Makers of small electric motors polish the round steel cores of their rotors before the next step of the line. By hand this is slow, uneven and dusty. They need an enclosed automatic polishing machine that takes rotors on its left side and leaves each finished one at the right, where the next machine of the line reaches in for it. Every core gets three abrasive passes, from coarse to fine. The shop is dry, but the fine metal dust harms electrics and lungs. One operator tops up the supply and changes worn abrasive.

The maker is a small builder of special machines. Two fitters build each one, and there is no money for dies or moulds.

| Item | Target or limit |
|---|---|
| Rotor | core 43 dia. x 50 mm; shaft 6 dia. x 200 mm, ends 108 and 92 mm from the core's middle; 0.6 kg |
| Rate | one rotor in 8 s or less, with 2 s for each pass |
| Abrasive on the core | at least 5 m/s, pressed on with 10 to 15 N |
| Rotors waiting | at least 8 |
| Handover | shaft level, long end to the front; 920 mm above the floor, 300 mm behind the front face, 65 mm inside the right face |
| Size over everything | 1,700 wide, 1,200 deep, 1,900 mm high |
| Mass | 520 kg at most |
| Supply | 230 V, 1.2 kW; air at 0.5 MPa |
| Dust | plant extraction, 80 mm line, 350 m³/h |
| Safety | enclosed; emergency stop; distances to ISO 13855 |
| Works cost | 45,000 euro at most |
| Volume | 20 machines a year |

# The design

**Three passes in eight seconds**

The rate settles the layout. With one clamping place and three tools coming in turn, each pass costs 0.33 s in, 2 s of work and 0.33 s out. Three passes take 8.0 s before a rotor has been loaded. So the passes must run side by side, with a carrier that moves all rotors on together.

A round indexing table is the obvious carrier. But it turns the shafts as it moves. With the shafts laid radially, only its front and rear places have them front to back, as the handover asks. Both lie on the table's middle line, away from the two sides where rotors come and go. At any other place a gripper would have to turn the rotor. I choose a straight chain from left to right, with both shaft ends free along its whole length.

The chain moves 120 mm a step. Star wheels with six pockets have a pitch radius of 60 / sin 30° = 120 mm, and their shafts stand 720 mm apart. That makes 18 links. On such a coarse wheel the taut upper run rises by 120 x (1 - cos 30°) = 16 mm during a step and settles on acetal strips at its end. The raised belts stay 28 mm clear of the cores at the highest point.

Six rotors on a 60 mm lever need 6 x 0.6 x 9.81 x 0.06 = 2.1 N m. Speeding up chain and rotors, roughly 10 kg, to 2.6 rad/s in 0.1 s adds 10 x 0.12² x 26 = 3.7 N m. A 400 W servo with a 20:1 reducer gives 24 N m, and the reducer takes 44.

It is the only servo axis. The thirteen other positioning axes are air cylinders that run against stops or the work. A servo for each would add perhaps 1,000 euro, or 13,000 in all, more than a quarter of the cost limit.

**The chain carries, the cups hold**

A link that wears can't locate a rotor for polishing, and a roller that drives the core would run on the face being polished. So the acetal nests only carry. At each station a 25 mm guided cylinder pushes a live centre against the front shaft end. The rotor moves 6 mm back and 1 mm up, out of its nests, into a 45° cup on a gearmotor.

The cylinder gives 245 N, and the ejector spring in the cup takes up to 22. At a friction of 0.15 the cup passes 223 x 0.15 x 3 / sin 22.5° = 262 N mm, or 0.26 N m. The abrasive asks 12 N x 0.5 x 21.5 mm = 0.13 N m. The gearmotor gives 1.2 N m at 150 rpm, five turns in a 2 s pass, and its bearings take 350 N of thrust.

**Two belts above, a wheel below**

The upper tools are 50 mm abrasive belts, the coarse one at the left and the fine one at the right. The grits of all three tools aren't specified yet and have to be chosen by polishing trials. Each belt runs over a 40 mm drum and two idlers 114 mm apart. The core bends the free span in by 7 mm, so the force comes from belt tension: 2 x 50 x 7 / 57 = 12 N. A 32 mm cylinder lowers the head by 50 mm, and a sleeve on its tail rod ends the stroke. The 345 N of the cylinder therefore never reach the rotor. At 3,000 rpm the drum alone gives π x 0.04 x 50 = 6.3 m/s.

Three such heads don't fit in a row. Each is 228 mm wide, so at 240 mm pitch they fill 708 of the 720 mm between the end nests and leave no room for the gantry posts. The middle pass has to come from below. A belt head is 148 mm wide over its idlers there, and the cross pins leave 106 mm. A 140 mm abrasive nylon wheel fits: at full stroke it clears the pins by 3 mm.

The wheel wears down to 115 mm, so a fixed stop won't do. Air at 0.15 MPa in a 20 mm cylinder gives 47 N. Less 31 N of weight and 4 N of friction, 12 N are left on the core. The new wheel touches after 26.5 mm and the worn one after 39 mm of a 40 mm stroke. It is also the heaviest load on a spindle motor: 12 x 0.5 x 0.07 = 0.42 N m, of 0.64. All three heads share the same spindle on two 6202 bearings, the same 200 W motor and the same toothed belt.

**In and out**

Rotors wait on two rails that slope by 10°. Cores that touch can't roll, because their faces rub against each other, so the queue has to slide. The stainless rails are polished and PTFE coated for a friction near 0.1, against tan 10° = 0.18. A pin from a small cylinder holds the queue 2 mm back while the first rotor is lifted.

Because neighbouring cores leave no room for fingers between them, the grippers take them by their end faces. Each gripper lifts 50 mm and travels 125 mm on a profile rail. If air fails, a spring keeps 20 N on each jaw. With rubber pads at a friction of 0.5 that holds 20 N, against a weight of 6.

**A deck that is built on trestles**

Chain, clamps, tools and grippers sit on one deck; the track is set to them by slots. The chain is a closed loop, so I split the table into two steel plates that close in on it from front and rear. Two doweled 30 mm bars join them through the loop. The plates are 15 mm thick. At 25 mm they would add about 0.9 m² x 0.010 x 7,850 = 71 kg, and the machine would pass 520 kg.

The frame is welded from 50 x 5 mm square tube. The guard is slot profile with polycarbonate panes. At 20 machines a year sheet is laser-cut and folded, blocks are milled, and round pieces are turned. No piece needs a die.

Dust falls into a hood inside the loop, round the wheel and under all three stations. An 80 mm hose leads from it to the floor. In the 76 mm bore of its spigots the air runs at 350 / 3,600 / 0.00454 = 21 m/s. A backplate and two partitions close off the control compartment, and a filter fan keeps it at overpressure.

From the moving parts above the table, cables and tubes hang in free loops and go down through grommets. The cables enter the controls through two membrane entries; the tubes end at the valves in front of the backplate. The emergency stop, four locked guard doors and two light curtains act on one safety relay.

The fitters weld and coat the frame and fit its controls. Meanwhile the deck grows on trestles: chain and lower head, table plates, hood, clamps, upper heads, gantry. Four eye bolts lift it onto the frame. Hose, track, guard, panel and wiring follow. In service, the left idler is pushed in 8 mm to change a belt, and the lower wheel slides off its drum to the front once the hood and the drum's flange are off.

**Against the brief**

- Rotor: met. Nests, cups and grippers are cut to it: vees and cones for the 6 mm shaft, and fingers that close from 57 to 47 mm for the 50 mm core.
- Rate: 5.3 s from the axis speeds with a worn wheel and 2 s of polishing. Valve and settling delays have 2.7 s left; to be tested.
- Abrasive speed: met, 6.3 m/s at the belts and 18 m/s at a worn wheel.
- Abrasive force: to be tested. I work out 12 N, but once stretch has let the idler out by 4 mm, a belt presses with only about 10. If less is measured, the tension spring must be made stronger. The wheel's force is a small difference of larger ones, and 0.01 MPa changes it by 3 N, so it has its own precision regulator.
- Rotors waiting: met, 11 on the track. If the rails' coating wears, the queue can stick, so the coating's life has to be found before release and the rails changed before it ends.
- Handover: met; the rests hold the shaft level at that place, 920 mm above the floor, 300 mm behind the front face and 65 mm inside the right one, long end to the front.
- Size: met as drawn. It is 1,511 mm wide with track and latches, 1,084 deep over the door handles and 1,687 high over the roof screws.
- Mass: about 470 kg by estimate; to be weighed.
- Supply: met by calculation. Three spindles at full load and 80 % efficiency take 750 W, and the 24 V side 120 W, together 870 of the 1,200 W. The chain moves only while the tools are clear. The cylinder forces above need no more than the 0.5 MPa supplied.
- Dust: the connection is met; the capture is to be tested.
- Safety: enclosure and emergency stop are met. ISO 13855 is missed at the two side openings. A gripped core comes within 7 mm of the light curtain's plane, where the standard wants at least 100 mm. I chose this for a short reach to the next machine, and the line's own guarding must adjoin both openings, but that doesn't replace the distance. Before release the left curtain must move out over the track to the end of a fixed tunnel, as far from the gripper's reach as the measured stopping time asks and at least 100 mm. The cores slide in under its beams through a gap 64 mm wide, and when the track runs empty, fingers can follow them to the gripper. The tunnel's length can't keep off that reach: a mouth that passes a core passes an arm too, for which ISO 13857 asks 850 mm, and the machine would be 1,911 mm wide. So the tunnel must fit closely round the cores, and a safety-rated sensor must stop the gripper while enough of them still block the way. At the right a tunnel would set the handover too deep, so a gently closing, interlocked shutter between the guard posts must keep that opening shut unless the right gripper waits inside, lifted. The stopping time, the tunnel's size and sensor, and the shutter's drive, guides and interlock have to be worked out first, so the model doesn't have the moved curtain, the tunnel, its sensor or the shutter yet.
- Volume: no piece needs a die or mould at 20 a year; the fitters' hours are to be tested.
- Cost: not costed, so the limit of 45,000 euro isn't shown to be kept; parts and working hours have to be priced before release. Air axes, shared spindle units, stock profiles and the absence of dies serve it.

design.py (build123d, millimetres) builds the pieces and their assembly, and ends with product, the parts list, where each made piece names the folder of its shop programs. Its other words: bodies: what moves as one, the first standing still; joins: how the copies of a body hold; joints: a tree, each at 0 in the pose drawn; stops: copies that meet at the end of a range; loops: pins that close a linkage; couples: gears, screws, belts and cables; springs: their two ends; cables: drawn only; order: each copy with the way it comes from, and how far; show: about six seconds of the product at work; bends: pressed aside as the other moves; yearly: how many are made in a year; spec: the ratings, loads, sizes and flows of such a product; drives: what moves each axis; tools: tool points with their payload. Part 1 of 5:

FILE: design.py
"""Enclosed polishing machine for small motor rotors: feed track, two grippers, link chain, three work spindles, two belt heads and a wheel from below."""
import math
from collections import defaultdict
from contextlib import contextmanager

from build123d import *

RIGHT, BACK, UP = Vector(1, 0, 0), Vector(0, 1, 0), Vector(0, 0, 1)
LEFT, FRONT, DOWN = -RIGHT, -BACK, -UP
ORIGIN = (0, 0, 0)
SIDES = (-1, 1)
CUT = Mode.SUBTRACT


def both(v):
    return (-v, v)


def across(width):
    return both(width / 2)


def grid(xs, ys, zs):
    """Every point with one of the given x, y and z; a single number stands for itself."""
    xs, ys, zs = (v if isinstance(v, (tuple, list, range)) else (v,) for v in (xs, ys, zs))
    return [(x, y, z) for x in xs for y in ys for z in zs]


def polar(r, angle):
    return r * math.cos(math.radians(angle)), r * math.sin(math.radians(angle))


def circle_of(pcd, count, z, start=45, centre=(0, 0)):
    return [(centre[0] + x, centre[1] + y, z) for x, y in (polar(pcd / 2, start + 360 * k / count) for k in range(count))]


# ---------------------------------------------------------------- fasteners (ISO 261, 273, 4762, 7380, 4032)
PITCH = {3: 0.5, 4: 0.7, 5: 0.8, 6: 1, 8: 1.25, 10: 1.5, 12: 1, 16: 2}  # M12 is the sensors' fine thread
CLEARANCE = {3: 3.4, 4: 4.5, 5: 5.5, 6: 6.6, 8: 9, 10: 11}
COUNTERBORE = {3: 6.5, 4: 8, 5: 9.5, 6: 11, 8: 14, 10: 18}
CAP_HEAD = {3: (5.5, 2.5), 4: (7, 3), 5: (8.5, 4), 6: (10, 5), 8: (13, 6), 10: (16, 8)}  # diameter, key
BUTTON_HEAD = {4: (7.6, 2.2, 2.5), 5: (9.5, 2.75, 3), 6: (10.5, 3.3, 4)}  # diameter, height, key
SUNK_HEAD, SUNK_BY = 2.24, 0.5  # ISO 10642: head over thread; how far it lies under the face
LEAD_IN = 0.5
CORNER_R = 2  # on the corners of cut plate that a hand meets
DOWEL_D, DOWEL_L = 8, 24
CLIP_GROOVE, CLIP_D, CLIP_T, CLIP_SLOT = 6, 12, 0.7, 0.8  # DIN 6799

# ---------------------------------------------------------------- cabinet
WIDTH, DEPTH = 1100, 1000
TUBE, TUBE_WALL = 50, 5  # wall
FRAME_Z, FRAME_H = 95, 770
FRAME_TOP = FRAME_Z + FRAME_H
INNER_W, INNER_D, INNER_H = WIDTH - 2 * TUBE, DEPTH - 2 * TUBE, FRAME_H - 2 * TUBE
CROSS_RAIL_Y = 275
MULLION_W, MULLION_T = 40, 5
PAD, PAD_T = 40, 12
PAD_X, FRONT_PAD_Y, REAR_PAD_Y = (INNER_W - PAD) / 2, (-420, -360), (30, 420)
FOOT_PLATE, FOOT_PLATE_T, FOOT_INSET = 130, 10, 105
FOOT_D, FOOT_H, FOOT_STEM, WELD_NUT_H = 80, 18, 120, 13
FLOOR_T, FLOOR_LAP = 4, 15
FLOOR_Z = FRAME_Z + TUBE + FLOOR_T
FAN_AT, FAN, FAN_H, FAN_PITCH = (-250, 398), 92, 25, 82.5  # blows filtered air into the control compartment
VENT_AT = (220, 400)
MAINS_AT, AIR_AT, LINK_AT = GLANDS = (440, 342), (-340, 272), (-440, 342)  # the link goes to the next machine
PARTITION_X, PARTITION_T, PARTITION_LAP, PARTITION_STUD = 510, 2, 15, (330, 440)  # with the backplate they shut off the control compartment
ENTRY_X, ENTRY_PITCH = 450, 7.5
ISOLATOR_AT, ISOLATOR_CASE, ISOLATOR_SCREW, DIAL, DIAL_T = (120, 220), (48, 64, 50), 24, 66, 6  # on a rear door, 700 above the floor
ISOLATOR_LEADS, CABLE_CLAMP_DROP = grid(both(12), 0, 35), 70
BOND_AT, DOOR_STUD = (425, 405), 65  # earth screws in floor and table; a door's stud from its pivot
BOND_BIGHT = (110, 165)  # a door's earth lead hangs slack, so far aside of its stud and below it
DOOR_T, DOOR_DEEP, DOOR_H = 2, 20, 666
DOOR_GAP, DOOR_MEET = 2.5, 1  # at the post, and from the middle
PIVOT_EDGE, PIVOT_DEEP, PIVOT_D, PIVOT_L = 20, 11, 6, 10  # ISO 7379
LATCH_X, LATCH_W, LATCH_H, LATCH_T = 52, 34, 90, 5
LATCH_CUP, LATCH_SCREW = (26, 66), 39

# ---------------------------------------------------------------- table and workpiece
TABLE_T = 15
TABLE_Z = FRAME_TOP + TABLE_T
LINE_Y, WORK_Z = -200, 920  # the rotors' path
GAP_MIDDLE, GAP_WHEELS, GAP_WALL = 64, 78, 140  # half the gap between the table plates
TONGUE_X = 512  # beside the chain the plates reach onto the side rails
WHEEL_WAY = {-1: (54, 90), 1: (40, 116)}  # notches: in front the lower wheel slides off its drum, behind its spindle rises
CORE_D, CORE_L, ROTOR_SHAFT_D, ROTOR_SHAFT = 43, 50, 6, (-108, 92)
TIE_X, TIE, TIE_L, TIE_SCREWS, TIE_DOWEL = 205, 30, 340, (95, 155), 125  # two bars join the plates through the chain loop
LIFTING_X, LIFTING_Y = 300, {-1: -445, 1: 210}  # M10 for the eye bolts that lift the deck

# ---------------------------------------------------------------- work holding
# At each station a tailstock pushes the rotor into a driven cup. The two cups lift its shaft clear of the nests, which only carry it.
# (245 N - 22 N of the ejector) x 0.15 x 3 mm / sin 22.5 = 0.26 N m, against 12 N x 0.5 x 21.5 mm = 0.13 N m from the abrasive.
CUP_GAP, CUP_DEEP, CUP_ANGLE, CUP_MOUTH, CHUCK_LIFT = 2, 4, 45, 2.5, 1
CHUCK_MOVE = Vector(0, CUP_GAP + CUP_DEEP, CHUCK_LIFT)
CHUCK_Y, CHUCK_Z = LINE_Y + CHUCK_MOVE.Y, WORK_Z + CHUCK_LIFT  # the middle of a core that is being polished
CUP_D, CUP_L, CUP_SET, CUP_GUIDE, CUP_ROOM, CUP_ROOM_Z = 22, 48, 39, 4.5, 8.5, (-30, -9)
EJECTOR_OUT, EJECTOR_STROKE, EJECTOR_PLAY = 1.5, 6.5, 0.3
EJECTOR_SPRING = dict(wire=0.9, outer=8, active_coils=8, free_length=22, fitted_length=18)  # 9 to 22 N
GEAR_D, GEAR_L, GEAR_PILOT, GEAR_PCD, GEAR_SHAFT, GEAR_STUB, GEAR_FLAT = 42, 100, 25, 35, 10, 26, 4.5  # 42 mm planetary gearmotor
HEADSTOCK, HEADSTOCK_SCREW = (290, 25, 65), 60
CUP_Y = LINE_Y + ROTOR_SHAFT[1] + CUP_GAP
HEADSTOCK_Y = CUP_Y - CUP_ROOM_Z[0] + GEAR_STUB - HEADSTOCK[1] / 2
STAND_ARCH = (52, 52)  # the gearmotor passes under the stand
PLUNGER_GAP, PLUNGER_D, PLUNGER_L, PLUNGER_MOUTH, PLUNGER_RELIEF, CENTRE_BLOCK_T = 3, 20, 10, 12, 4, 18
TAILSTOCK_CLAMP = PLUNGER_GAP + (PLUNGER_MOUTH - ROTOR_SHAFT_D) / 2 + LEAD_IN + CHUCK_MOVE.Y  # it stalls on the rotor here
LOCATOR_BAR = (334, 60, 20)

# ---------------------------------------------------------------- guard
PROFILE, SLOT, LIP = 30, 6.4, 2
GUARD_H = 800
GUARD_TOP, GUARD_MID = TABLE_Z + GUARD_H, TABLE_Z + GUARD_H / 2
GUARD_X, GUARD_Y = (WIDTH - PROFILE) / 2, (DEPTH - PROFILE) / 2
SIDE_POST_Y = tuple(LINE_Y + v for v in both(GAP_WALL + PROFILE / 2))
SHORT_SILL, LONG_SILL = SIDE_POST_Y[0] + GUARD_Y - PROFILE, GUARD_Y - SIDE_POST_Y[1] - PROFILE
SILL_SCREWS, PROFILE_SINK = both(180), 15
OPENING_H = 190
PANE_T, PANE_BITE, SHEET_T = 6, 8.5, 5
ROOF_SIDE_SCREW, ROOF_LONG_SCREW = 398, 232
HINGE_X, HINGE_OUT, HINGE_H, HINGE_LEAF, HINGE_T = 516, 4, 66, 34, 2
HINGE_SCREW_X, HINGE_SCREW_Z = -24, 22
HINGE_Z, NOTCHED_HINGE_Z = both(260), (-60, 260)  # the door under the panel hangs upside down
CLEAR_DOOR_X, CLEAR_DOOR_H = (17, 514), 736
HANDLE_X, HANDLE_PITCH, HANDLE_OUT, HANDLE_D = 48, 96, 38, 8
BACKING_T, STRIKE_T, SWITCH_SCREW = 4, 3, 28
PANEL_W, PANEL_H, PANEL_T = 335, 292, 5  # places on the panel count from its upper left corner
PANEL_POST_SCREWS, PANEL_RAIL_SCREWS = (-50, -240), (95, 238)
SCREEN_AT, BEZEL, BEZEL_T, GLASS = (183, -136), (226, 164), 6, (195, 112)
SCREEN_CASE, SCREEN_SCREWS = (200, 140, 36), (107, 60)
BUTTON_X, BUTTON_Z, BUTTON_D = range(81, 253, 57), -262, 22  # IEC 60947-5-1, hole 22.3
LOCK_W, LOCK_BACK, LOCK_H = 28, 25, 110  # door switch with guard lock

# ---------------------------------------------------------------- inside the two side openings; heights count from the table
CURTAIN_T, CURTAIN_L, CURTAIN_SCREW = 13, 200, 85
GATE_T, GATE_H, GATE_SCREWS, GATE_SLOT, GATE_EDGE, GATE_HOLE, GATE_HOLE_D = 3, 70, (35, 62), 10, 32, (122, 55), 16
GATE_X = PROFILE / 2 - GUARD_X
HOLD_DOWN_L, HOLD_DOWN_W, HOLD_DOWN_GAP, HOLD_DOWN_SCREW = 25, 24, 0.5, (6, 62)
NIP_T, NIP_W, NIP_SCREWS = 2, 152, grid(522, both(50), -TABLE_T)
NIP_LINE = [(456, 62), (456, 15), (504, 15), (504, NIP_T / 2 - TABLE_T), (532, NIP_T / 2 - TABLE_T)]  # the chain cover's middle, as (x, z)

# ---------------------------------------------------------------- dust extraction, for the plant's 80 mm line at 350 m3/h
HOOD_L, HOOD_H, HOOD_DEEP, HOOD_LIP, HOOD_T, HOOD_SCREW = 360, 150, 100, 28, 2, (160, 17)
HOOD_Y = LINE_Y - GAP_MIDDLE - HOOD_T
SPIGOT_D, SPIGOT_WALL, SPIGOT_SPAN, SPIGOT_X, SPIGOT_DROP = 80, 2, (-30, 40), 100, 15
SPIGOT_HOLE = SPIGOT_D + 0.2
HOSE_WALL, HOSE_START, HOSE_BEND, HOSE_Y, HOSE_CLIP_W = 2, 10, 80, -390, 12

# ---------------------------------------------------------------- chain
STEP, POCKETS, WHEEL_X = 120, 6, 360
STATIONS = {"coarse": -STEP, "lower": 0, "fine": STEP}
WHEEL_R = STEP / 2 / math.sin(math.pi / POCKETS)
STRIP_T, STRIP_Y, STRIP_X = 6, (58, 78), 350
STRIP_SCREWS, STRIP_SCREW_Y = range(-300, 301, 200), 71
LINK_R, LINK_T, LINK_TAB = 10, 4, 17
INNER_LINK_Y, OUTER_LINK_Y, PIN_CLIP_Y, PIN_END = 60, 64.2, 68.4, 72
PIN_COLLAR, PIN_D, PIN_EYE, LINK_BUSH_D = 14, 10, 8, 10
PIN_Z = TABLE_Z + STRIP_T + LINK_R
WHEEL_Z = PIN_Z - WHEEL_R * math.cos(math.pi / POCKETS)
NEST_W, NEST_T, NEST_SPAN, NEST_SCREW = 32, 6, (5, 30), (10, 11)
STAR_Y, STAR_T, STAR_FLAT = 40, 8, 113
SHAFT_D, SHAFT_PLAY, SHAFT_END, DRIVE_END = 25, 0.04, 124, 154
HUB_SPIGOT, HUB_PCD, HUB_L, HUB_SET = 40, 56, 26, 17
KEY_W, KEY_H, KEY_L, KEY_SEAT, KEY_Y, DRIVE_KEY_Y = 8, 7, 22, 4, 28, 140  # DIN 6885 A
HANG_Y, HANG_T, HANG_W, HANG_BELOW, HANG_SCREW = 82, 12, 160, 42, 55
HANG_ABOVE = FRAME_TOP - WHEEL_Z
FLANGE_BOLT, FLANGE_TIP, FLANGE_T, FLANGE_SET = 37.5, 47.5, 8, 25  # UFL005
JACK_T, JACK_SCREW, JACK_L = 14, 12, 45
JACK_X = (HANG_W - JACK_T) / 2
HOME_X = -65
COUPLING_Y, COUPLING_L, DRIVE_Y, DRIVE_W, DRIVE_SCREW = 126, 60, 190, 102, 30
THIN_T, SHROUD_L, SHROUD_H, SHROUD_SCREWS = 1.5, 104, 110, (-15, 45)
MOTOR_W, MOTOR_PILOT, MOTOR_PCD, MOTOR_SHAFT, MOTOR_STUB, MOTOR_FLANGE = 60, 50, 70, 14, 30, 8  # 60 mm servo flange
REDUCER_L, SERVO_L, SPINDLE_MOTOR_L, REDUCTION = 100, 120, 95, 20
TRAY, TRAY_POST = (960, 220, 25), 140

# ---------------------------------------------------------------- guided cylinders by bore (MGP)
# width, thickness, length less stroke, guide rod, its offset, mounting offset, plate holes, screw
GUIDED = {12: (58, 26, 29, 8, 20.5, 11.5, (24, 7), 4), 16: (64, 30, 33, 10, 23, 12, (27, 8), 4), 20: (83, 36, 37, 12, 27, 14, (35, 9), 5),
          25: (93, 42, 38, 16, 32, 17, (39, 13), 6)}
TOOL_GAP, TOOL_FACE = 5, 13  # the tool plate, from the body
M5_PORT, G_PORT = (5, 0.8), (9.73, 0.907)  # diameter and pitch; G1/8 from 20 mm bore
SHORT_STROKE, TAIL_STROKE, LIFT_STROKE, LOWER_STROKE, HEAD_STROKE, TRAVERSE, JAW_STROKE = 40, 20, 50, 40, 50, 125, 5
ON_TOP = 0  # in place of a side, for the ports of cylinders that stand close together
STOP_AT, BLADE_T, STOP_PIN_D, STOP_PIN_L, STOP_TIP, STOP_TAPER = (-468, 128), 8, 8, 91, 2, 11
STOP_LUG_T, STOP_SET = 16, (-0.5, 1.5)  # the lug that holds the pin; how far the blade can be set along x
REST_X, REST_Y, REST_T, REST_SCREWS = WHEEL_X + TRAVERSE, 85, 10, (-29, -19)
NEST_SENSOR_Y, SENSOR_BLOCK_SCREW, SENSOR_BLOCK_FOOT = 104, 17, 10
SENSOR_D, SENSOR_L = 12, 55
ROTOR_SENSORS = {"load nest": -WHEEL_X, "unload nest": WHEEL_X, "delivery": REST_X}

# ---------------------------------------------------------------- spindle unit; z = 0 is the front of its plate
PLATE_T, TOOL_OUT = 10, 46
MOTOR_OFFSET = 70
HOUSING_SPIGOT, HOUSING_D, HOUSING_FLANGE, HOUSING_PCD, CAP_PCD = 42, 48, 68, 57, 41.5
HOUSING_SEAT, HOUSING_END, CAP_T = -16, -50, 4
SPINDLE_BEARING, IDLER_BEARING = (15, 21.4, 35, 11), (8, 12.5, 22, 7)  # 6202 and 608: bore, inner ring, outside, width
SPINDLE_BEARING_Z = (-48, -15)
SHAFT_FLAT = 6
PULLEY_Z, PULLEY_D, PULLEY_SET = 1, 30.7, 6  # HTD 5M, 20 teeth
COVER_ROOM, COVER_DEEP, COVER_H, COVER_SCREWS = 39, 14.5, 16.5, grid(MOTOR_OFFSET / 2, both(26), 0)
DRUM_D, DRUM_RIM, DRUM_PCD, WASHER_T = 40, 48, 27, 4
TOOL_W = CORE_L + 2  # between the drum's flanges
TOOL_Z = (TOOL_OUT - TOOL_W / 2, TOOL_OUT + TOOL_W / 2)
IDLER_D, IDLER_X, IDLER_DROP, BELT_T = 32, 57, 62, 1
CROWN, CROWN_L = 0.4, 16  # the idlers fall off toward their ends, which keeps the belt in the middle
WHEEL_D, WHEEL_CORE_D, WHEEL_PROUD = 140, 76, 0.5  # the wheel's hard core is longer than the drum, so that the flange clamps it

# ---------------------------------------------------------------- upper heads; places count from the feed cylinder's axis
HEAD_Y = -83
HEAD_FRONT = CHUCK_Y + TOOL_OUT - HEAD_Y
HEAD_W, HEAD_ABOVE, HEAD_BELOW, HEAD_SCREWS = 228, 35, 80, (-27, 0, 27)
BELT_SAG = 7  # the core bends the free span in: 2 x 50 N x 7 / 57 = 12 N
DRUM_Z = CHUCK_Z + CORE_D / 2 - BELT_SAG + HEAD_STROKE + BELT_T + IDLER_D / 2 + IDLER_DROP
# The left idler rides on a sprung runner behind the plate: 4 mm out for the belt's stretch, 8 mm in to change it by hand
TENSION_RANGE, TENSION_RUNNER, TENSION_RAIL_L, TENSION_RAIL_SCREWS = (-4, 8), (-72, -36), 70, both(20)
TENSION_SPRING = dict(wire=1.8, outer=16, active_coils=15, free_length=83, fitted_length=50)  # 82 N, which gives the belt 50 N
TENSION_FACE, TENSION_Y, SPRING_POST, SPRING_POST_SCREW, SPRING_GUIDE = -44, -50, 20, 5, (12, 60)
STAND_T, STAND_W = 15, 190
CARRIAGE_Z, SHELF_Z = DRUM_Z + HEAD_ABOVE, 1128
ROD_X, ROD_Y, ROD_D, ROD_L, ROD_SEAT = 72, 52, 16, 210, 4
BUSH_D, BUSH_L, BUSH_FLANGE, BUSH_FLANGE_T, BUSH_PCD = 28, 70, 37, 6, 38  # LMK16L
FEED_W, FEED_L, FEED_BORE, FEED_PILOT, FEED_SCREW, FEED_ROD, FEED_TAIL = 45, 238, 32, 28, 16.5, 12, 124
STAND_Y, SHELF_BACK, GUSSET_X, GUSSET_FOOT = 83, 143, 60, 100
STAND_H = SHELF_Z - TABLE_Z - STAND_T
STAND_SCREWS = grid(both(GUSSET_X), (STAND_Y + STAND_T / 2, SHELF_BACK - 15), 0)
FOOT_Y, FOOT_SCREWS, FOOT_DOWELS = (58, 208), grid(both(82), (70, 195), 0), grid(both(82), 165, 0)
FOOT_SLOT = (DOWEL_D + 2, DOWEL_D + 0.05)  # for the second dowel, along the line of the two

# ---------------------------------------------------------------- lower head
LOWER_TOUCH = 26.5  # a new wheel meets the core here; the rest of the stroke follows its wear down to 115 mm
LOWER_Z = CHUCK_Z - CORE_D / 2 - WHEEL_D / 2 - LOWER_TOUCH
LOWER_X, LOWER_Y = -88, 78  # its cylinder, from the wheel
LOWER_ARM_Z, LOWER_ARM_T, LOWER_ARM_SCREW, LOWER_BRACKET_SCREW = 3, 16, 20, 28
MOTOR_PAD, MOTOR_PAD_X = 4, MOTOR_OFFSET - MOTOR_W / 2 - 1  # sets the motor back, so that its shaft ends inside the belt cover, clear of the wheel

# ---------------------------------------------------------------- gantry
GANTRY_X, GANTRY_Y, GANTRY_POST, POST_SCREW = 275, -65, (40, 50), 13
BEAM_Y, BEAM_W, BEAM_H, BEAM_TOP, BEAM_END = -165, 30, 20, 1215, 478
ARM_Z = BEAM_TOP - 2 * BEAM_H
CHEEK_T, BEAM_SCREW = 12, 7
PUSH_Y, PUSH_Z, PUSH_L, PUSH_NOSE, PUSH_TAIL = -190, 1239, 228, 22, 16
TAIL_BLOCK_W, TAIL_SCREW = 76, 22
FASCIA_Y, FASCIA_T, FASCIA_Z, FASCIA_SCREWS = -244, 6, (1178, 1230), (1194, 1220)
RAIL_X, RAIL_L, RAIL_W, RAIL_H, RAIL_SCREWS = 383, 184, 15, 10, range(-80, 81, 40)  # MGN15
RUNNER_X, RUNNER_H, RUNNER_SCREWS = 324, 16, grid(both(10), both(12.5), 0)
SLIDE_X, SLIDE_T = (300, 350), 16
SLIDE_Z = BEAM_TOP + RUNNER_H
HANGER_X, HANGER_W, HANGER_L, HANGER_SCREW = WHEEL_X - GUIDED[16][1] / 2 - CHEEK_T / 2, 36, 130, 10
GRIPPER_Z, GRIPPER_L, GRIPPER_SCREW, ADAPTER_T = 1080, 62, 14, 8  # faces as MHZ2-20
JAW_OPEN, JAW_SCREWS = 21, (-6, -15)
FINGER_W, FINGER_L, FINGER_T, FINGER_REACH, PAD_SIZE = 16, 42, 6, 9.5, (16, 14, 2)
GRIP = JAW_OPEN + FINGER_REACH - 0.9 * PAD_SIZE[2] - CORE_L / 2  # the jaws stall on the core, 1.3 before their stroke ends

# ---------------------------------------------------------------- feed track; its frame has x downhill from the pick place, z = 0 on the shafts
TRACK_SLOPE = 10
QUEUE = [0] + [-k * CORE_D - 2 for k in range(1, 11)]  # the feed stop holds the others clear of the first
STOP_PIN_AT = Vector(QUEUE[1], 0, 0) + Vector((CORE_D + STOP_PIN_D) / 2, 0, 0).rotate(Axis.Y, 31)  # under the second core
TRACK = Location((-WHEEL_X - TRAVERSE, LINE_Y, WORK_Z), (0, TRACK_SLOPE, 0))
TRACK_SPAN, TRACK_GAUGE, TRACK_T, TRACK_H, TRACK_FOOT = (-470, 17), CORE_L + 2, 2, 42, 22
TRACK_BASE = -ROTOR_SHAFT_D / 2 - TRACK_H
TRACK_SET = 4  # slots in posts and arm plate set the track to the gripper, in height and across
TRACK_BARS, BAR_W, BAR_T, BAR_Y, TRACK_SCREW_Y = (-373, -157), 36, 10, both(88), 42
SADDLE_T, SADDLE_W, SADDLE_SCREW = 8, 24, 9
TRACK_ARM_T, TRACK_ARM_H, TRACK_ARM_Y, TRACK_ARM_END, ARM_SCREW = 12, 40, 82, -890, 10
TRACK_POST_Y, TRACK_ARM_Z = TRACK_ARM_Y - TRACK_ARM_T, FRAME_TOP - TRACK_ARM_H / 2
POST_TOPS = [(TRACK * Pos(x, 0, TRACK_BASE - BAR_T - SADDLE_T)).position for x in TRACK_BARS]
SPARE_HOLES, ARM_PLATE_SCREWS = (-746, -690, -630), grid(both(45), (-12, 6), 0)
END_STOP_SCREWS, BACK_STOP_SCREWS = grid((-12, 6), 0, -32), grid(TRACK_SPAN[0] + 7, 0, (-14, -30))
BACK_STOP_W, BACK_STOP_T = 14, 6
QUEUE_SENSORS, QUEUE_SENSOR_Z, SENSOR_PLATE_T = (QUEUE[8], QUEUE[7]), -14.5, 6  # they look through the rear rail at the cores
SENSOR_PLATE_SCREWS = grid(QUEUE_SENSORS, 0, -32)

# ---------------------------------------------------------------- controls; places on the backplate are (x, z)
BACKPLATE_W, BACKPLATE_T, BACKPLATE_TOP, BACKPLATE_FOOT = 800, 4, 855, 35
BACKPLATE_Y = CROSS_RAIL_Y + TUBE / 2
BACKPLATE_SCREWS, BACKPLATE_FOOT_SCREWS = (-350, 0, 350), grid(both(385), 22, 0)
ROW_L, DIN_Z, DUCT_Z, ROW_SCREWS = 720, (690, 290), (790, 590, 380, 200), (-340, 0, 340)  # EN 60715 rail 35 x 7.5
DUCT_W, DUCT_H, DUCT_SLOT = 40, 60, 8
DRIVES_Z, SERVO_DRIVE_X, SPINDLE_DRIVE_X, DRIVE_EAR = 485, 240, (-160, -40, 80), 72
MANIFOLD_AT, VALVES, VALVE_PITCH, MANIFOLD_SCREW = (0, 640), 13, 20, 145
AIR_UNIT_AT, AIR_UNIT_SCREW = (-200, 440), 100
EARTH_AT = (382, 250)
GROMMET_D = 60
GROMMETS = {"load post": (-GANTRY_X, 10), "unload post": (GANTRY_X, 10), "load": (-435, 100), "unload": (435, 100), "coarse": (-STEP, 170), "fine": (STEP, 170),
            "panel": (-420, -410), "front": (-240, -420), "outfeed": (365, -405)}


# ================================================================ features
HOLE_TABLE = []  # every drilled, tapped and reamed hole of the pieces built so far, for the machine programs


def at(point=ORIGIN, z=UP, x=None):
    """A place whose z and x point the given ways."""
    return Plane(point, x_dir=x or (BACK if abs(z.X) > 0.9 else z.cross(RIGHT).cross(z)), z_dir=z).location


def shifted(points, *by):
    return [Vector(p) + Vector(*by) for p in points]


def block(x, y, z, mode=Mode.ADD):
    with Locations((min(x), min(y), min(z))):
        Box(*(abs(b - a) for a, b in (x, y, z)), align=(Align.MIN,) * 3, mode=mode)


def rounds(points, way, d, length, mode=Mode.ADD):
    with Locations(*[at(p, way) for p in points]):
        Cylinder(d / 2, length, align=(Align.CENTER, Align.CENTER, Align.MIN), mode=mode)


def cones(points, way, d0, d1, length):
    with Locations(*[at(p, way) for p in points]):
        Cone(d0 / 2, d1 / 2, length, align=(Align.CENTER, Align.CENTER, Align.MIN), mode=CUT)


def outline(plane, corners):
    """A sketch through the corners (u, v), or (u, v, radius) where they are rounded."""
    with BuildSketch(plane) as sketch:
        Polygon(*[c[:2] for c in corners], align=None)
        for u, v, radius in (c for c in corners if len(c) == 3):
            fillet(sketch.vertices().sort_by_distance((u, v, 0))[0], radius)
    return sketch.sketch


def stepped(steps, inside=False, edge=LEAD_IN):
    """The line (radius, z) along steps (diameter, from, to), with a lead-in on every corner that stands out."""
    way, line = -1 if inside else 1, []
    for k, (d, z0, z1) in enumerate(steps):
        drops = [way * (d - steps[n][0]) / 2 if 0 <= n < len(steps) else edge for n in (k - 1, k + 1)]
        c0, c1 = (min(max(drop, 0), edge) for drop in drops)
        line += [(d / 2 - way * c0, z0), (d / 2, z0 + c0), (d / 2, z1 - c1), (d / 2 - way * c1, z1)]
    return [p for k, p in enumerate(line) if k == 0 or math.dist(p, line[k - 1]) > 1e-6]


def turned(outside, inside=None, mode=Mode.ADD):
    """Revolves the section between an outer and an inner line about z."""
    inside = inside or [(0, outside[0][1]), (0, outside[-1][1])]
    revolve(outline(Plane.XZ, outside + inside[::-1]), Axis.Z, mode=mode)


def hexagon(flats, z0, z1, mode=Mode.ADD):
    with BuildSketch(Plane.XY.offset(z0)) as sketch:
        RegularPolygon(flats / 2, 6, major_radius=False)
    extrude(sketch.sketch, z1 - z0, mode=mode)


def drilled(points, way, d, depth, **kind):
    rounds(points, way, d, depth, CUT)
    HOLE_TABLE.extend(dict(at=Vector(p), way=way, d=d, depth=depth, **kind) for p in points)


def clearance(points, way, size, depth, sunk=0):
    """Through holes for screws, counterbored by sunk."""
    drilled(points, way, CLEARANCE[size], depth)
    if sunk:
        drilled(points, way, COUNTERBORE[size], sunk, flat=True)


def countersunk(points, way, size, depth):
    mouth = round(SUNK_HEAD * size + 2 * SUNK_BY, 2)
    drilled(points, way, CLEARANCE[size], depth, countersink=mouth)
    cones(points, way, mouth, size, (mouth - size) / 2)


def tapped(points, way, size, depth, blind=True, pitch=None):
    """Threads at their major diameter; a blind one has three pitches of core hole and the drill's point below it."""
    pitch = pitch or PITCH[size]
    core, deep = round(size - pitch + 0.01, 1), depth + math.ceil(3 * pitch)
    drilled(points, way, size, depth, pitch=pitch, core=core, core_depth=deep if blind else None)
    if blind:
        rounds(points, way, core, deep, CUT)
        cones(shifted(points, way * deep), way, core, 0, 0.3 * core)


def seat(points, way, d, depth, blind=False):
    """Bored or reamed seats with a lead-in."""
    drilled(points, way, d, depth, fit=True, flat=blind)
    cones(points, way, d + 2 * LEAD_IN, d, LEAD_IN)


def channel(plane, width, height, t):
    """A U of sheet, bent at a radius of one thickness."""
    w = width / 2
    return outline(plane, [(-w, height), (-w, 0, 2 * t), (w, 0, 2 * t), (w, height), (w - t, height), (w - t, t, t), (t - w, t, t), (t - w, height)])


def angle(plane, foot, height, t):
    """An L of sheet, bent at a radius of one thickness."""
    return outline(plane, [(0, height), (0, 0, 2 * t), (foot, 0), (foot, t), (t, t, t), (t, height)])


def folded(plane, middle, t):
    """Sheet along a middle line with square corners, bent at a radius of one thickness."""
    points = [Vector(p) for p in middle]
    normals = [UP.cross(b - a).normalized() for a, b in zip(points, points[1:])]
    faces = []
    for side in SIDES:
        corners = [(p + (a + b) * side * t / 2, 1.5 * t - side * a.cross(b).Z * t / 2) for p, a, b in zip(points[1:], normals, normals[1:])]
        faces.append([(p.X, p.Y, *radius) for p, *radius in [(points[0] + normals[0] * side * t / 2,), *corners, (points[-1] + normals[-1] * side * t / 2,)]])
    return outline(plane, faces[0] + faces[1][::-1])


def pan(length, width, height, t):
    """Sheet with four edges folded up along z, open at the corners."""
    extrude(channel(Plane.XZ, length, height, t), width / 2 - 2 * t, both=True)
    extrude(channel(Plane.YZ, width, height, t), length / 2 - 2 * t, both=True)


def frame_tube(length):
    """Square tube along x."""
    with BuildSketch(Plane.YZ) as sketch:
        RectangleRounded(TUBE, TUBE, TUBE_WALL)
        Rectangle(TUBE - 2 * TUBE_WALL, TUBE - 2 * TUBE_WALL, mode=CUT)
    extrude(sketch.sketch, length / 2, both=True)


def profile_section(plane=Plane.XY):
    """30 x 30 slot profile; its core takes an M6 tap."""
    face = PROFILE / 2
    half = [(face, SLOT / 2), (face - LIP, SLOT / 2), (face - LIP, 7.5), (9.5, 7.5), (6, 4)]
    with BuildSketch(plane) as sketch:
        RectangleRounded(PROFILE, PROFILE, 2)
        Circle(2.5, mode=CUT)
        with PolarLocations(0, 4):
            Polygon(*half, *[(u, -v) for u, v in half[::-1]], align=None, mode=CUT)
        with GridLocations(22.5, 22.5, 2, 2):
            Circle(2, mode=CUT)
    return sketch.sketch


def guard_profile(length, tapped_ends=SIDES):
    """A length of profile along x."""
    extrude(profile_section(Plane.YZ), length / 2, both=True)
    for end in tapped_ends:
        drilled([(end * length / 2, 0, 0)], LEFT * end, 6, 20, core=None)


# ================================================================ cabinet
def make_frame_post():
    with BuildPart() as post:
        frame_tube(FRAME_H)
    return post.part


def pivot_x(opening):
    return opening / 2 - DOOR_GAP - PIVOT_EDGE


def make_long_rail(length=INNER_W):
    with BuildPart() as rail:
        frame_tube(length)
        tapped(grid(both(pivot_x(length)), PIVOT_DEEP - TUBE / 2, TUBE / 2), DOWN, 5, TUBE_WALL, blind=False)
    return rail.part


def make_side_rail():
    return make_long_rail(INNER_D)


def make_feed_side_rail():
    """The upper left rail, which carries the track. Like all upper rails it lies upside down."""
    with BuildPart() as rail:
        add(make_side_rail())
        tapped([(LINE_Y + u, -TUBE / 2, (TRACK_ARM_H - TUBE) / 2 - v) for u, v, _ in ARM_PLATE_SCREWS], BACK, 5, TUBE_WALL, blind=False)
    return rail.part


def make_delivery_side_rail():
    """The upper right rail, which carries the chain cover."""
    with BuildPart() as rail:
        add(make_side_rail())
        tapped([(-LINE_Y - y, (WIDTH - TUBE) / 2 - x, -TUBE / 2) for x, y, _ in NIP_SCREWS], UP, 5, TUBE_WALL, blind=False)
    return rail.part


def make_cross_rail():
    with BuildPart() as rail:
        frame_tube(INNER_W)
        tapped(grid(BACKPLATE_SCREWS, TUBE / 2, 0), FRONT, 5, TUBE_WALL, blind=False)
    return rail.part


def make_mullion():
    with BuildPart() as bar:
        Box(MULLION_W, MULLION_T, INNER_H)
    return bar.part


def make_table_pad():
    """Welded at its sides and underneath, so that its top stays flat."""
    with BuildPart() as pad:
        block(across(PAD), across(PAD), (-PAD_T, 0))
        tapped([ORIGIN], DOWN, 10, PAD_T, blind=False)
    return pad.part


def make_foot_plate():
    with BuildPart() as plate:
        with BuildSketch():
            RectangleRounded(FOOT_PLATE, FOOT_PLATE, TUBE_WALL, align=(Align.MIN, Align.MIN))
        extrude(amount=-FOOT_PLATE_T)
        rounds([(FOOT_INSET, FOOT_INSET, 0)], DOWN, 17.5, FOOT_PLATE_T, CUT)
    return plate.part


FAN_SCREWS = shifted(grid(across(FAN_PITCH), across(FAN_PITCH), 0), *FAN_AT)
FLOOR_BONDS = grid(both(BOND_AT[0]), both(BOND_AT[1]), 0)


def make_floor():
    with BuildPart() as floor:
        with BuildSketch() as sheet:
            Rectangle(INNER_W + 2 * FLOOR_LAP, INNER_D + 2 * FLOOR_LAP)
            with GridLocations(WIDTH - TUBE, DEPTH - TUBE, 2, 2):
                RectangleRounded(TUBE + 12, TUBE + 12, 6, mode=CUT)
            fillet([corner for axis in (Axis.X, Axis.Y) for end in (0, -1) for corner in sheet.vertices().group_by(axis)[end]], CORNER_R)
            with Locations(FAN_AT), GridLocations(10, 0, 7, 1):
                SlotOverall(66, 6, rotation=90, mode=CUT)
            with Locations(VENT_AT), GridLocations(16, 0, 7, 1):
                SlotOverall(70, 6, rotation=90, mode=CUT)
            with Locations(*GLANDS):
                Circle(20.5 / 2, mode=CUT)
            with Locations((SPIGOT_X, HOSE_Y)):
                Circle(SPIGOT_HOLE / 2, mode=CUT)
        extrude(amount=-FLOOR_T)
        tapped(shifted(BACKPLATE_FOOT_SCREWS, 0, BACKPLATE_Y) + FAN_SCREWS + FLOOR_BONDS, DOWN, 4, FLOOR_T, blind=False)
    return floor.part


def door_width(opening):
    return opening / 2 - DOOR_GAP - DOOR_MEET


def latch_x(opening):
    return LATCH_X - DOOR_MEET - door_width(opening) / 2


def make_wide_door(opening=INNER_W):
    """Lies on its face. Turned end over end it serves as a left or a right door."""
    width = door_width(opening)
    with BuildPart() as door:
        pan(width, DOOR_H, DOOR_DEEP, DOOR_T)
        with BuildSketch(), Locations((latch_x(opening), 0)):
            RectangleRounded(LATCH_CUP[0] + 0.6, LATCH_CUP[1] + 0.6, 1)
            with GridLocations(0, 2 * LATCH_SCREW, 1, 2):
                Circle(CLEARANCE[4] / 2)
        extrude(amount=DOOR_T, mode=CUT)
        rounds([(width / 2 - PIVOT_EDGE, -DOOR_H / 2, PIVOT_DEEP)], BACK, PIVOT_D + 0.3, DOOR_H, CUT)
    return door.part


def make_side_door():
    return make_wide_door(INNER_D)


ISOLATOR_SCREWS = grid(0, both(ISOLATOR_SCREW), 0)


def make_switch_door():
    """The rear door that carries the main switch."""
    with BuildPart() as door:
        add(make_wide_door())
        rounds([(*ISOLATOR_AT, 0)], UP, 12, DOOR_T, CUT)
        rounds(shifted(ISOLATOR_SCREWS + [(0, -CABLE_CLAMP_DROP, 0)], *ISOLATOR_AT), UP, CLEARANCE[4], DOOR_T, CUT)
    return door.part


PARTITION_Y, PARTITION_H = BACKPLATE_Y - PARTITION_T, INNER_H - FLOOR_T
PARTITION_LEGS = (PARTITION_X + PARTITION_LAP - BACKPLATE_W / 2, INNER_D / 2 - PARTITION_Y)
ENTRY_Z = FLOOR_Z + PARTITION_H / 2


def make_partition():
    """From the backplate's edge to the rear post; its seams are stitch welded and sealed. Turned end over end it serves either side."""
    with BuildPart() as wall:
        extrude(angle(Plane.YZ, *PARTITION_LEGS, PARTITION_T), PARTITION_H / 2, both=True)
        rounds([(0, PARTITION_X - ENTRY_X, 0)], UP, GROMMET_D, PARTITION_T, CUT)
    return wall.part


HOOD_LINE = [((HOOD_T - HOOD_H) / 2, HOOD_DEEP), ((HOOD_T - HOOD_H) / 2, HOOD_T / 2), ((HOOD_H - HOOD_T) / 2, HOOD_T / 2), ((HOOD_H - HOOD_T) / 2, -HOOD_LIP)]


def make_dust_hood():
    """Inside the chain loop, round the lower wheel and under all three stations. It lies on its front wall, and comes off to the front."""
    with BuildPart() as hood:
        extrude(channel(Plane.XZ, HOOD_L, HOOD_DEEP, HOOD_T), HOOD_H / 2 - 2 * HOOD_T, both=True)
        extrude(folded(Plane.YZ, HOOD_LINE, HOOD_T), HOOD_L / 2 - 2 * HOOD_T, both=True)
        rounds([(-SPIGOT_X, -SPIGOT_DROP, 0)], UP, SPIGOT_HOLE, HOOD_T, CUT)
        rounds(grid(both(HOOD_SCREW[0]), HOOD_H / 2, -HOOD_SCREW[1]), FRONT, CLEARANCE[6], HOOD_T, CUT)
    return hood.part


def make_spigot():
    return lathed([(SPIGOT_D, *SPIGOT_SPAN)], [(SPIGOT_D - 2 * SPIGOT_WALL, *SPIGOT_SPAN)], edge=0)


def sill_screws(side):
    """Where the guard's sills on that side of the line are screwed to the table."""
    if side < 0:
        return grid(both(GUARD_X), (SIDE_POST_Y[0] - GUARD_Y) / 2, 0)
    return shifted(grid(both(GUARD_X), SILL_SCREWS, 0), 0, (SIDE_POST_Y[1] + GUARD_Y) / 2)


def lifting_holes(side):
    return grid(both(LIFTING_X), LIFTING_Y[side], 0)


def tie_screws(side):
    return grid(both(TIE_X), [LINE_Y + side * y for y in TIE_SCREWS], 0)


def table_plate(side):
    """A table plate before or behind the chain, with the holes that both have. The origin is the middle of the table's top."""
    middle, wheels, wall = (LINE_Y + side * gap for gap in (GAP_MIDDLE, GAP_WHEELS, GAP_WALL))
    half = [(STRIP_X, middle, CORNER_R), (STRIP_X, wheels, 4), (TONGUE_X, wheels, CORNER_R), (TONGUE_X, wall, 4), (WIDTH / 2, wall, CORNER_R), (WIDTH / 2, side * DEPTH / 2, TUBE_WALL)]
    notch, deep = WHEEL_WAY[side]
    half = [(notch, LINE_Y + side * deep, 4), (notch, middle, CORNER_R)] + half
    extrude(outline(Plane.XY, half + [(-x, *rest) for x, *rest in half[::-1]]), TABLE_T, dir=DOWN)
    tapped(shifted(grid(REST_SCREWS, side * REST_Y, 0), REST_X, LINE_Y) + [(BOND_AT[0], side * BOND_AT[1], 0)], DOWN, 4, TABLE_T, blind=False)
    countersunk(grid(both(PAD_X), REAR_PAD_Y if side > 0 else FRONT_PAD_Y, 0), DOWN, 10, TABLE_T)
    countersunk([p for p in HANGING_SCREWS if (p.Y - LINE_Y) * side > 0], DOWN, 6, TABLE_T)
    tapped(grid(STRIP_SCREWS, LINE_Y + side * STRIP_SCREW_Y, 0), DOWN, 4, TABLE_T, blind=False)
    tapped(sill_screws(side), DOWN, 6, TABLE_T, blind=False)
    tapped(tie_screws(side), DOWN, 8, TABLE_T, blind=False)
    seat(grid(both(TIE_X), LINE_Y + side * TIE_DOWEL, 0), DOWN, DOWEL_D - 0.02, TABLE_T)
    tapped(lifting_holes(side), DOWN, 10, TABLE_T, blind=False)
    rounds([(x, y, 0) for x, y in GROMMETS.values() if (y - LINE_Y) * side > 0], DOWN, GROMMET_D, TABLE_T, CUT)


TAILSTOCK_Y = LINE_Y + ROTOR_SHAFT[0] - PLUNGER_GAP - PLUNGER_L - CENTRE_BLOCK_T - TOOL_FACE
TAILSTOCKS = {name: at((x, TAILSTOCK_Y, CHUCK_Z - TABLE_Z), BACK, LEFT) for name, x in STATIONS.items()}  # from the table's top
FEED_STOP = at((STOP_AT[0], LINE_Y + STOP_AT[1] + TOOL_FACE, GUIDED[12][1] / 2), FRONT, RIGHT)
LOWER_BRACKET_Y = CHUCK_Y + LOWER_Y + (GUIDED[20][1] + HANG_T) / 2
HANGING_SCREWS = (shifted(grid([x + v for x in both(WHEEL_X) for v in both(HANG_SCREW)], both(HANG_Y + HANG_T / 2), 0), 0, LINE_Y)
                  + shifted(grid(both(DRIVE_SCREW), DRIVE_Y + HANG_T / 2, 0), WHEEL_X, LINE_Y) + shifted(grid(both(LOWER_BRACKET_SCREW), 0, 0), LOWER_X, LOWER_BRACKET_Y))


def placed(place, points):
    return [(place * Pos(p)).position for p in points]


def tailstock_screws(z):
    return [(p.X, p.Y, z) for place in TAILSTOCKS.values() for p in placed(place, body_holes(25, TAIL_STROKE))]


def make_front_table():
    with BuildPart() as table:
        table_plate(-1)
        tapped(tailstock_screws(0), DOWN, 6, TABLE_T, blind=False)
        tapped(grid(both(HOOD_SCREW[0]), HOOD_Y - HOOD_SCREW[1], 0), DOWN, 6, TABLE_T, blind=False)
    return table.part


def make_rear_table():
    with BuildPart() as table:
        table_plate(1)
        tapped(placed(FEED_STOP, body_holes(12, SHORT_STROKE, -1)), DOWN, 4, TABLE_T, blind=False)
        for side in SIDES:
            tapped(shifted(FOOT_SCREWS, side * STEP, HEAD_Y), DOWN, 8, TABLE_T, blind=False)
            seat(shifted(FOOT_DOWELS, side * STEP, HEAD_Y), DOWN, DOWEL_D - 0.02, TABLE_T)
            clearance(shifted(grid(0, both(POST_SCREW), 0), side * GANTRY_X, GANTRY_Y), DOWN, 8, TABLE_T)
        for x in ROTOR_SENSORS.values():
            tapped(shifted(grid(both(SENSOR_BLOCK_SCREW), NEST_SENSOR_Y + CHEEK_T / 2, 0), x, LINE_Y), DOWN, 4, TABLE_T, blind=False)
        tapped(grid(both(HEADSTOCK_SCREW), HEADSTOCK_Y, 0), DOWN, 8, TABLE_T, blind=False)
    return table.part


def make_tie_bar():
    with BuildPart() as bar:
        block(across(TIE), across(TIE_L), (-TIE, 0))
        clearance([(0, y, 0) for offset in TIE_SCREWS for y in both(offset)], DOWN, 8, TIE)
        seat(grid(0, both(TIE_DOWEL), 0), DOWN, DOWEL_D + 0.03, TIE)
    return bar.part


def backplate_threads():
    """(x, z) of the M4 holes for rails, ducts, drives, earth and air units."""
    spots = [(x, z) for x in ROW_SCREWS for z in DIN_Z + DUCT_Z]
    spots += [(x, DRIVES_Z + ear) for x in (SERVO_DRIVE_X, *SPINDLE_DRIVE_X) for ear in both(DRIVE_EAR)]
    return spots + [EARTH_AT] + [(x + ear, z) for (x, z), screw in ((MANIFOLD_AT, MANIFOLD_SCREW), (AIR_UNIT_AT, AIR_UNIT_SCREW)) for ear in both(screw)]


def make_backplate():
    with BuildPart() as plate:
        extrude(angle(Plane.YZ, BACKPLATE_FOOT, BACKPLATE_TOP - FLOOR_Z, BACKPLATE_T), BACKPLATE_W / 2, both=True)
        rounds(BACKPLATE_FOOT_SCREWS, UP, CLEARANCE[4] + 0.5, BACKPLATE_T, CUT)
        rounds(grid(BACKPLATE_SCREWS, 0, FRAME_TOP - TUBE / 2 - FLOOR_Z), BACK, CLEARANCE[5] + 0.5, BACKPLATE_T, CUT)
        tapped([(x, 0, z - FLOOR_Z) for x, z in backplate_threads()], BACK, 4, BACKPLATE_T, blind=False)
    return plate.part


# ================================================================ guard
KEY_HOLE = 5.8  # lets the key through to a connector screw in the far slot


def make_corner_post():
    ends = across(GUARD_H - PROFILE)
    with BuildPart() as post:
        guard_profile(GUARD_H, tapped_ends=())
        drilled(grid(ends, 0, PROFILE / 2), DOWN, KEY_HOLE, PROFILE)
        drilled(grid(ends, PROFILE / 2, 0), FRONT, KEY_HOLE, PROFILE)
    return post.part


def make_side_post():
    with BuildPart() as post:
        guard_profile(GUARD_H - PROFILE, tapped_ends=(1,))
        drilled([(PROFILE - GUARD_H / 2, 0, PROFILE / 2)], DOWN, KEY_HOLE, PROFILE)
    return post.part


def make_middle_post():
    with BuildPart() as post:
        guard_profile(GUARD_H - 2 * PROFILE)
    return post.part


def guard_rail(length, screws):
    with BuildPart() as rail:
        guard_profile(length)
        clearance(grid(screws, 0, PROFILE / 2), DOWN, 6, PROFILE, sunk=PROFILE_SINK)
    return rail.part


def make_door_rail():
    return guard_rail(WIDTH - 2 * PROFILE, 0)


def make_roof_rail():
    return guard_rail(DEPTH - 2 * PROFILE, SIDE_POST_Y)


def make_short_sill():
    return guard_rail(SHORT_SILL, 0)


def make_long_sill():
    return guard_rail(LONG_SILL, SILL_SCREWS)


def pane(width, height):
    with BuildPart() as sheet:
        with BuildSketch():
            RectangleRounded(width + 2 * PANE_BITE, height, 1)
        extrude(amount=PANE_T / 2, both=True)
    return sheet.part


PANE_H = GUARD_H - 2 * PROFILE + 9 + PANE_BITE  # stands on the floor of the sill's slot
UPPER_PANE_H = GUARD_H - PROFILE - OPENING_H + PANE_BITE


def make_narrow_pane():
    return pane(SHORT_SILL, PANE_H)


def make_wide_pane():
    return pane(LONG_SILL, PANE_H)


def make_upper_pane():
    return pane(2 * GAP_WALL, UPPER_PANE_H)


ROOF_SCREWS = grid(both(GUARD_X), both(ROOF_SIDE_SCREW), SHEET_T) + grid(both(ROOF_LONG_SCREW), both(GUARD_Y), SHEET_T)


def make_roof():
    with BuildPart() as roof:
        with BuildSketch():
            RectangleRounded(WIDTH, DEPTH, 2)
        extrude(amount=SHEET_T)
        drilled(ROOF_SCREWS, DOWN, 5, SHEET_T)
    return roof.part


def hinge_screws(heights, y):
    return [(HINGE_X + HINGE_SCREW_X, y, z + dz) for z in heights for dz in both(HINGE_SCREW_Z)]


def clear_door(corners, hinges):
    """The origin lies on the guard's face, in the middle of the opening."""
    with BuildPart() as door:
        extrude(outline(Plane.XZ, corners), SHEET_T, dir=BACK)
        clearance(hinge_screws(hinges, 0) + grid(HANDLE_X, 0, across(HANDLE_PITCH)), BACK, 4, SHEET_T)
    return door.part


def make_clear_door():
    (x0, x1), z = CLEAR_DOOR_X, CLEAR_DOOR_H / 2
    return clear_door([(x0, -z, 2), (x1, -z, 2), (x1, z, 2), (x0, z, 2)], HINGE_Z)

def make_notched_door():
    """Cut back round the control panel, so that it can open"""
    (x0, x1), z = CLEAR_DOOR_X, CLEAR_DOOR_H / 2
    notch_x, notch_z = WIDTH / 2 - PANEL_W - 2, PANEL_H + 2 - GUARD_H / 2 - SHEET_T
    return clear_door([(x0, -z, 2), (notch_x, -z, 2), (notch_x, notch_z, 4), (x1, notch_z, 2), (x1, z, 2), (x0, z, 2)], NOTCHED_HINGE_Z)


def make_hinge_backing():
    with BuildPart() as plate:
        with BuildSketch():
            RectangleRounded(20, HINGE_H, 2)
        extrude(amount=BACKING_T)
        tapped(grid(0, both(HINGE_SCREW_Z), BACKING_T), DOWN, 4, BACKING_T, blind=False)
    return plate.part


def make_control_panel():
    with BuildPart() as panel:
        with BuildSketch():
            RectangleRounded(PANEL_W, PANEL_H, 2, align=(Align.MIN, Align.MAX))
            with Locations(SCREEN_AT):
                RectangleRounded(SCREEN_CASE[0] + 1, SCREEN_CASE[1] + 1, 1, mode=CUT)
            with Locations(*grid(BUTTON_X, BUTTON_Z, 0)):
                Circle((BUTTON_D + 0.3) / 2, mode=CUT)
        extrude(amount=PANEL_T)
        clearance(shifted(PANEL_SCREWS + shifted(SCREEN_HOLES, *SCREEN_AT), 0, 0, PANEL_T), DOWN, 4, PANEL_T)
    return panel.part


PANEL_SCREWS = grid(PROFILE / 2, PANEL_POST_SCREWS, 0) + grid(PANEL_RAIL_SCREWS, -SHEET_T - PROFILE / 2, 0)
SCREEN_HOLES = grid(both(SCREEN_SCREWS[0]), both(SCREEN_SCREWS[1]), 0)


def make_chain_cover():
    """Shuts the drive wheel's nip off from the right opening. It passes under the delivered core, and the unloader lifts over its wall."""
    with BuildPart() as cover:
        extrude(folded(Plane.XZ, NIP_LINE, NIP_T), NIP_W / 2, both=True)
        rounds(NIP_SCREWS, UP, CLEARANCE[5] + 0.5, NIP_T, CUT)
    return cover.part


def over_track(x, above=0):
    """The height over the table, at x from the gates, of a line that runs so far above the shafts' axes."""
    slope = math.radians(TRACK_SLOPE)
    return WORK_Z - TABLE_Z + (TRACK.position.X - GATE_X - x) * math.tan(slope) + above / math.cos(slope)


HOLD_DOWN_SCREWS = grid(0, both(HOLD_DOWN_SCREW[0]), HOLD_DOWN_SCREW[1])
HOLD_DOWN_Y = GATE_EDGE + HOLD_DOWN_W / 2


def gate(side):
    """Closes the left opening beside the track, below the light curtain. Its slot passes only that side's end of the shaft."""
    reach, (low, top) = abs(ROTOR_SHAFT[side > 0]) + 5, (round(over_track(GATE_T / 2)) + v for v in across(GATE_SLOT))
    foot, sill, post = TRACK_GAUGE / 2 + TRACK_FOOT + 3.5, 2 - TABLE_T, GAP_WALL + PROFILE
    corners = [(foot, sill), (GAP_WALL - 5, sill), (GAP_WALL - 5, 2, 1), (post, 2), (post, GATE_H), (GATE_EDGE, GATE_H, 2), (GATE_EDGE, top), (reach, top, 2), (reach, low, 2),
               (GATE_EDGE, low, 2), (GATE_EDGE, 7, 2), (foot, 7, 2)]
    extrude(outline(Plane.YZ, [(side * y, *rest) for y, *rest in corners]), GATE_T, dir=RIGHT)
    clearance(grid(0, side * (post - PROFILE / 2), GATE_SCREWS) + shifted(HOLD_DOWN_SCREWS, 0, side * HOLD_DOWN_Y), RIGHT, 4, GATE_T)


def make_front_gate():
    with BuildPart() as plate:
        gate(-1)
    return plate.part


def make_rear_gate():
    """Its slot is 11 mm too short for a rotor that lies the wrong way round."""
    with BuildPart() as plate:
        gate(1)
        rounds([(0, *GATE_HOLE)], RIGHT, GATE_HOLE_D, GATE_T, CUT)
    return plate.part


def make_hold_down():
    """Over the shaft of the second rotor, which so cannot climb the feed stop."""
    near, far = (over_track(x, ROTOR_SHAFT_D / 2 + HOLD_DOWN_GAP) for x in (0, -HOLD_DOWN_L))
    with BuildPart() as shoe:
        extrude(outline(Plane.XZ, [(0, near), (0, GATE_H), (-HOLD_DOWN_L, GATE_H, 2), (-HOLD_DOWN_L, far, 5)]), HOLD_DOWN_W / 2, both=True)
        tapped(HOLD_DOWN_SCREWS, LEFT, 4, 11)
    return shoe.part


# ================================================================ chain
def make_link_plate():
    tab = NEST_W / 2
    with BuildPart() as link:
        with BuildSketch():
            SlotCenterToCenter(STEP, 2 * LINK_R)
            Polygon((-tab - 10, LINK_R), (tab + 10, LINK_R), (tab, LINK_TAB), (-tab, LINK_TAB), align=None)
        extrude(amount=-LINK_T)
        seat(grid(across(STEP), 0, 0), DOWN, LINK_BUSH_D, LINK_T)
        tapped(grid(both(NEST_SCREW[0]), NEST_SCREW[1], 0), DOWN, 3, LINK_T, blind=False)
    return link.part


def make_nest():
    """A 90 degree vee that carries the rotor by its shaft."""
    (low, top), w = NEST_SPAN, NEST_W / 2
    apex = WORK_Z - PIN_Z - ROTOR_SHAFT_D / 2 * math.sqrt(2)
    with BuildPart() as nest:
        extrude(outline(Plane.XY, [(-w, low, 2), (w, low, 2), (w, top, 2), (top - apex, top), (0, apex, 2.2), (apex - top, top), (-w, top, 2)]), NEST_T, dir=UP)
        clearance(grid(both(NEST_SCREW[0]), NEST_SCREW[1], NEST_T), DOWN, 3, NEST_T)
    return nest.part


def clip_groove(z):
    """For a DIN 6799 clip, from z upward."""
    turned([(CLIP_D / 2, z), (CLIP_D / 2, z + CLIP_SLOT)], [(CLIP_GROOVE / 2, z), (CLIP_GROOVE / 2, z + CLIP_SLOT)], CUT)


PIN_COLLAR_Y = STAR_Y - 2.2  # its two cones centre the chain between the star wheels
PIN_JOURNAL = PIN_EYE - 0.05
CROSS_PIN_GROOVES = (-PIN_CLIP_Y - CLIP_SLOT, PIN_CLIP_Y)


def cross_pin_line(stock=0):
    half = [(PIN_COLLAR / 2, PIN_COLLAR_Y), (PIN_D / 2, PIN_COLLAR_Y + 2)] + stepped([(PIN_D, 0, INNER_LINK_Y), (PIN_JOURNAL + stock, INNER_LINK_Y, PIN_END)], edge=0.3)[2:]
    return [(r, -z) for r, z in half[::-1]] + half


def make_cross_pin():
    """Hardened; its ground journals run dry in the links' bushes."""
    with BuildPart() as pin:
        turned(cross_pin_line())
        for z in CROSS_PIN_GROOVES:
            clip_groove(z)
    return pin.part


def make_star_wheel():
    r, flank = PIN_D / 2 + 0.2, 35
    (tx, ty), (fx, fy) = polar(r, 90 + flank), polar(25, flank)
    with BuildPart() as wheel:
        with BuildSketch():
            RegularPolygon(STAR_FLAT, POCKETS, major_radius=False)
            with PolarLocations(WHEEL_R, POCKETS):
                Circle(r, mode=CUT)
                Polygon((tx, -ty), (tx + fx, -ty - fy), (tx + fx, ty + fy), (tx, ty), align=None, mode=CUT)
            with PolarLocations(-HOME_X + 5, POCKETS, start_angle=30):
                Circle(26, mode=CUT)  # the home switch counts the spokes between these
            Circle(HUB_SPIGOT / 2 + 0.2, mode=CUT)
        extrude(amount=STAR_T)
        clearance(circle_of(HUB_PCD, 3, STAR_T, 60), DOWN, 6, STAR_T)
    return wheel.part


HUB = stepped([(45, -HUB_L, -10), (70, -10, 0), (HUB_SPIGOT, 0, STAR_T - 1)]), stepped([(SHAFT_D, -HUB_L, STAR_T - 1)], inside=True)
KEYWAY_TOP = SHAFT_D / 2 + 3.3


def make_hub():
    with BuildPart() as hub:
        turned(*HUB)
        block((0, KEYWAY_TOP), across(KEY_W), (-HUB_L, STAR_T), CUT)
        tapped(circle_of(HUB_PCD, 3, 0, 60), DOWN, 6, 10, blind=False)
        tapped([(45 / 2, 0, -HUB_SET)], LEFT, 6, 8, blind=False)
    return hub.part


def shaft_line(end):
    return stepped([(SHAFT_D - SHAFT_PLAY, -SHAFT_END, end)], edge=1)


def make_idler_shaft(end=SHAFT_END, keys=both(KEY_Y)):
    with BuildPart() as shaft:
        turned(shaft_line(end))
        with BuildSketch(Plane.YZ.offset(SHAFT_D / 2 - KEY_SEAT)), Locations(*grid(0, keys, 0)):
            SlotOverall(KEY_L, KEY_W, rotation=90)
        extrude(amount=KEY_SEAT, mode=CUT)
    return shaft.part


def make_drive_shaft():
    return make_idler_shaft(DRIVE_END, (*both(KEY_Y), DRIVE_KEY_Y))


def hanging_plate(width, above, below, screw):
    """A plate that is screwed under the table by its upper edge."""
    w = width / 2
    extrude(outline(Plane.XY, [(-w, above), (-w, -below, 8), (w, -below, 8), (w, above)]), HANG_T / 2, both=True)
    tapped(grid(both(screw), above, 0), FRONT, 6, 15)


def make_drive_plate():
    with BuildPart() as plate:
        hanging_plate(HANG_W, HANG_ABOVE, HANG_BELOW, HANG_SCREW)
        rounds([(0, 0, HANG_T / 2)], DOWN, SHAFT_D + 5, HANG_T, CUT)
        tapped(grid(both(FLANGE_BOLT), 0, HANG_T / 2), DOWN, 8, HANG_T, blind=False)
        tapped([(HOME_X, 0, HANG_T / 2)], DOWN, SENSOR_D, HANG_T, blind=False)
        tapped([(0, -HANG_BELOW, 0)], BACK, 6, 13)
    return plate.part
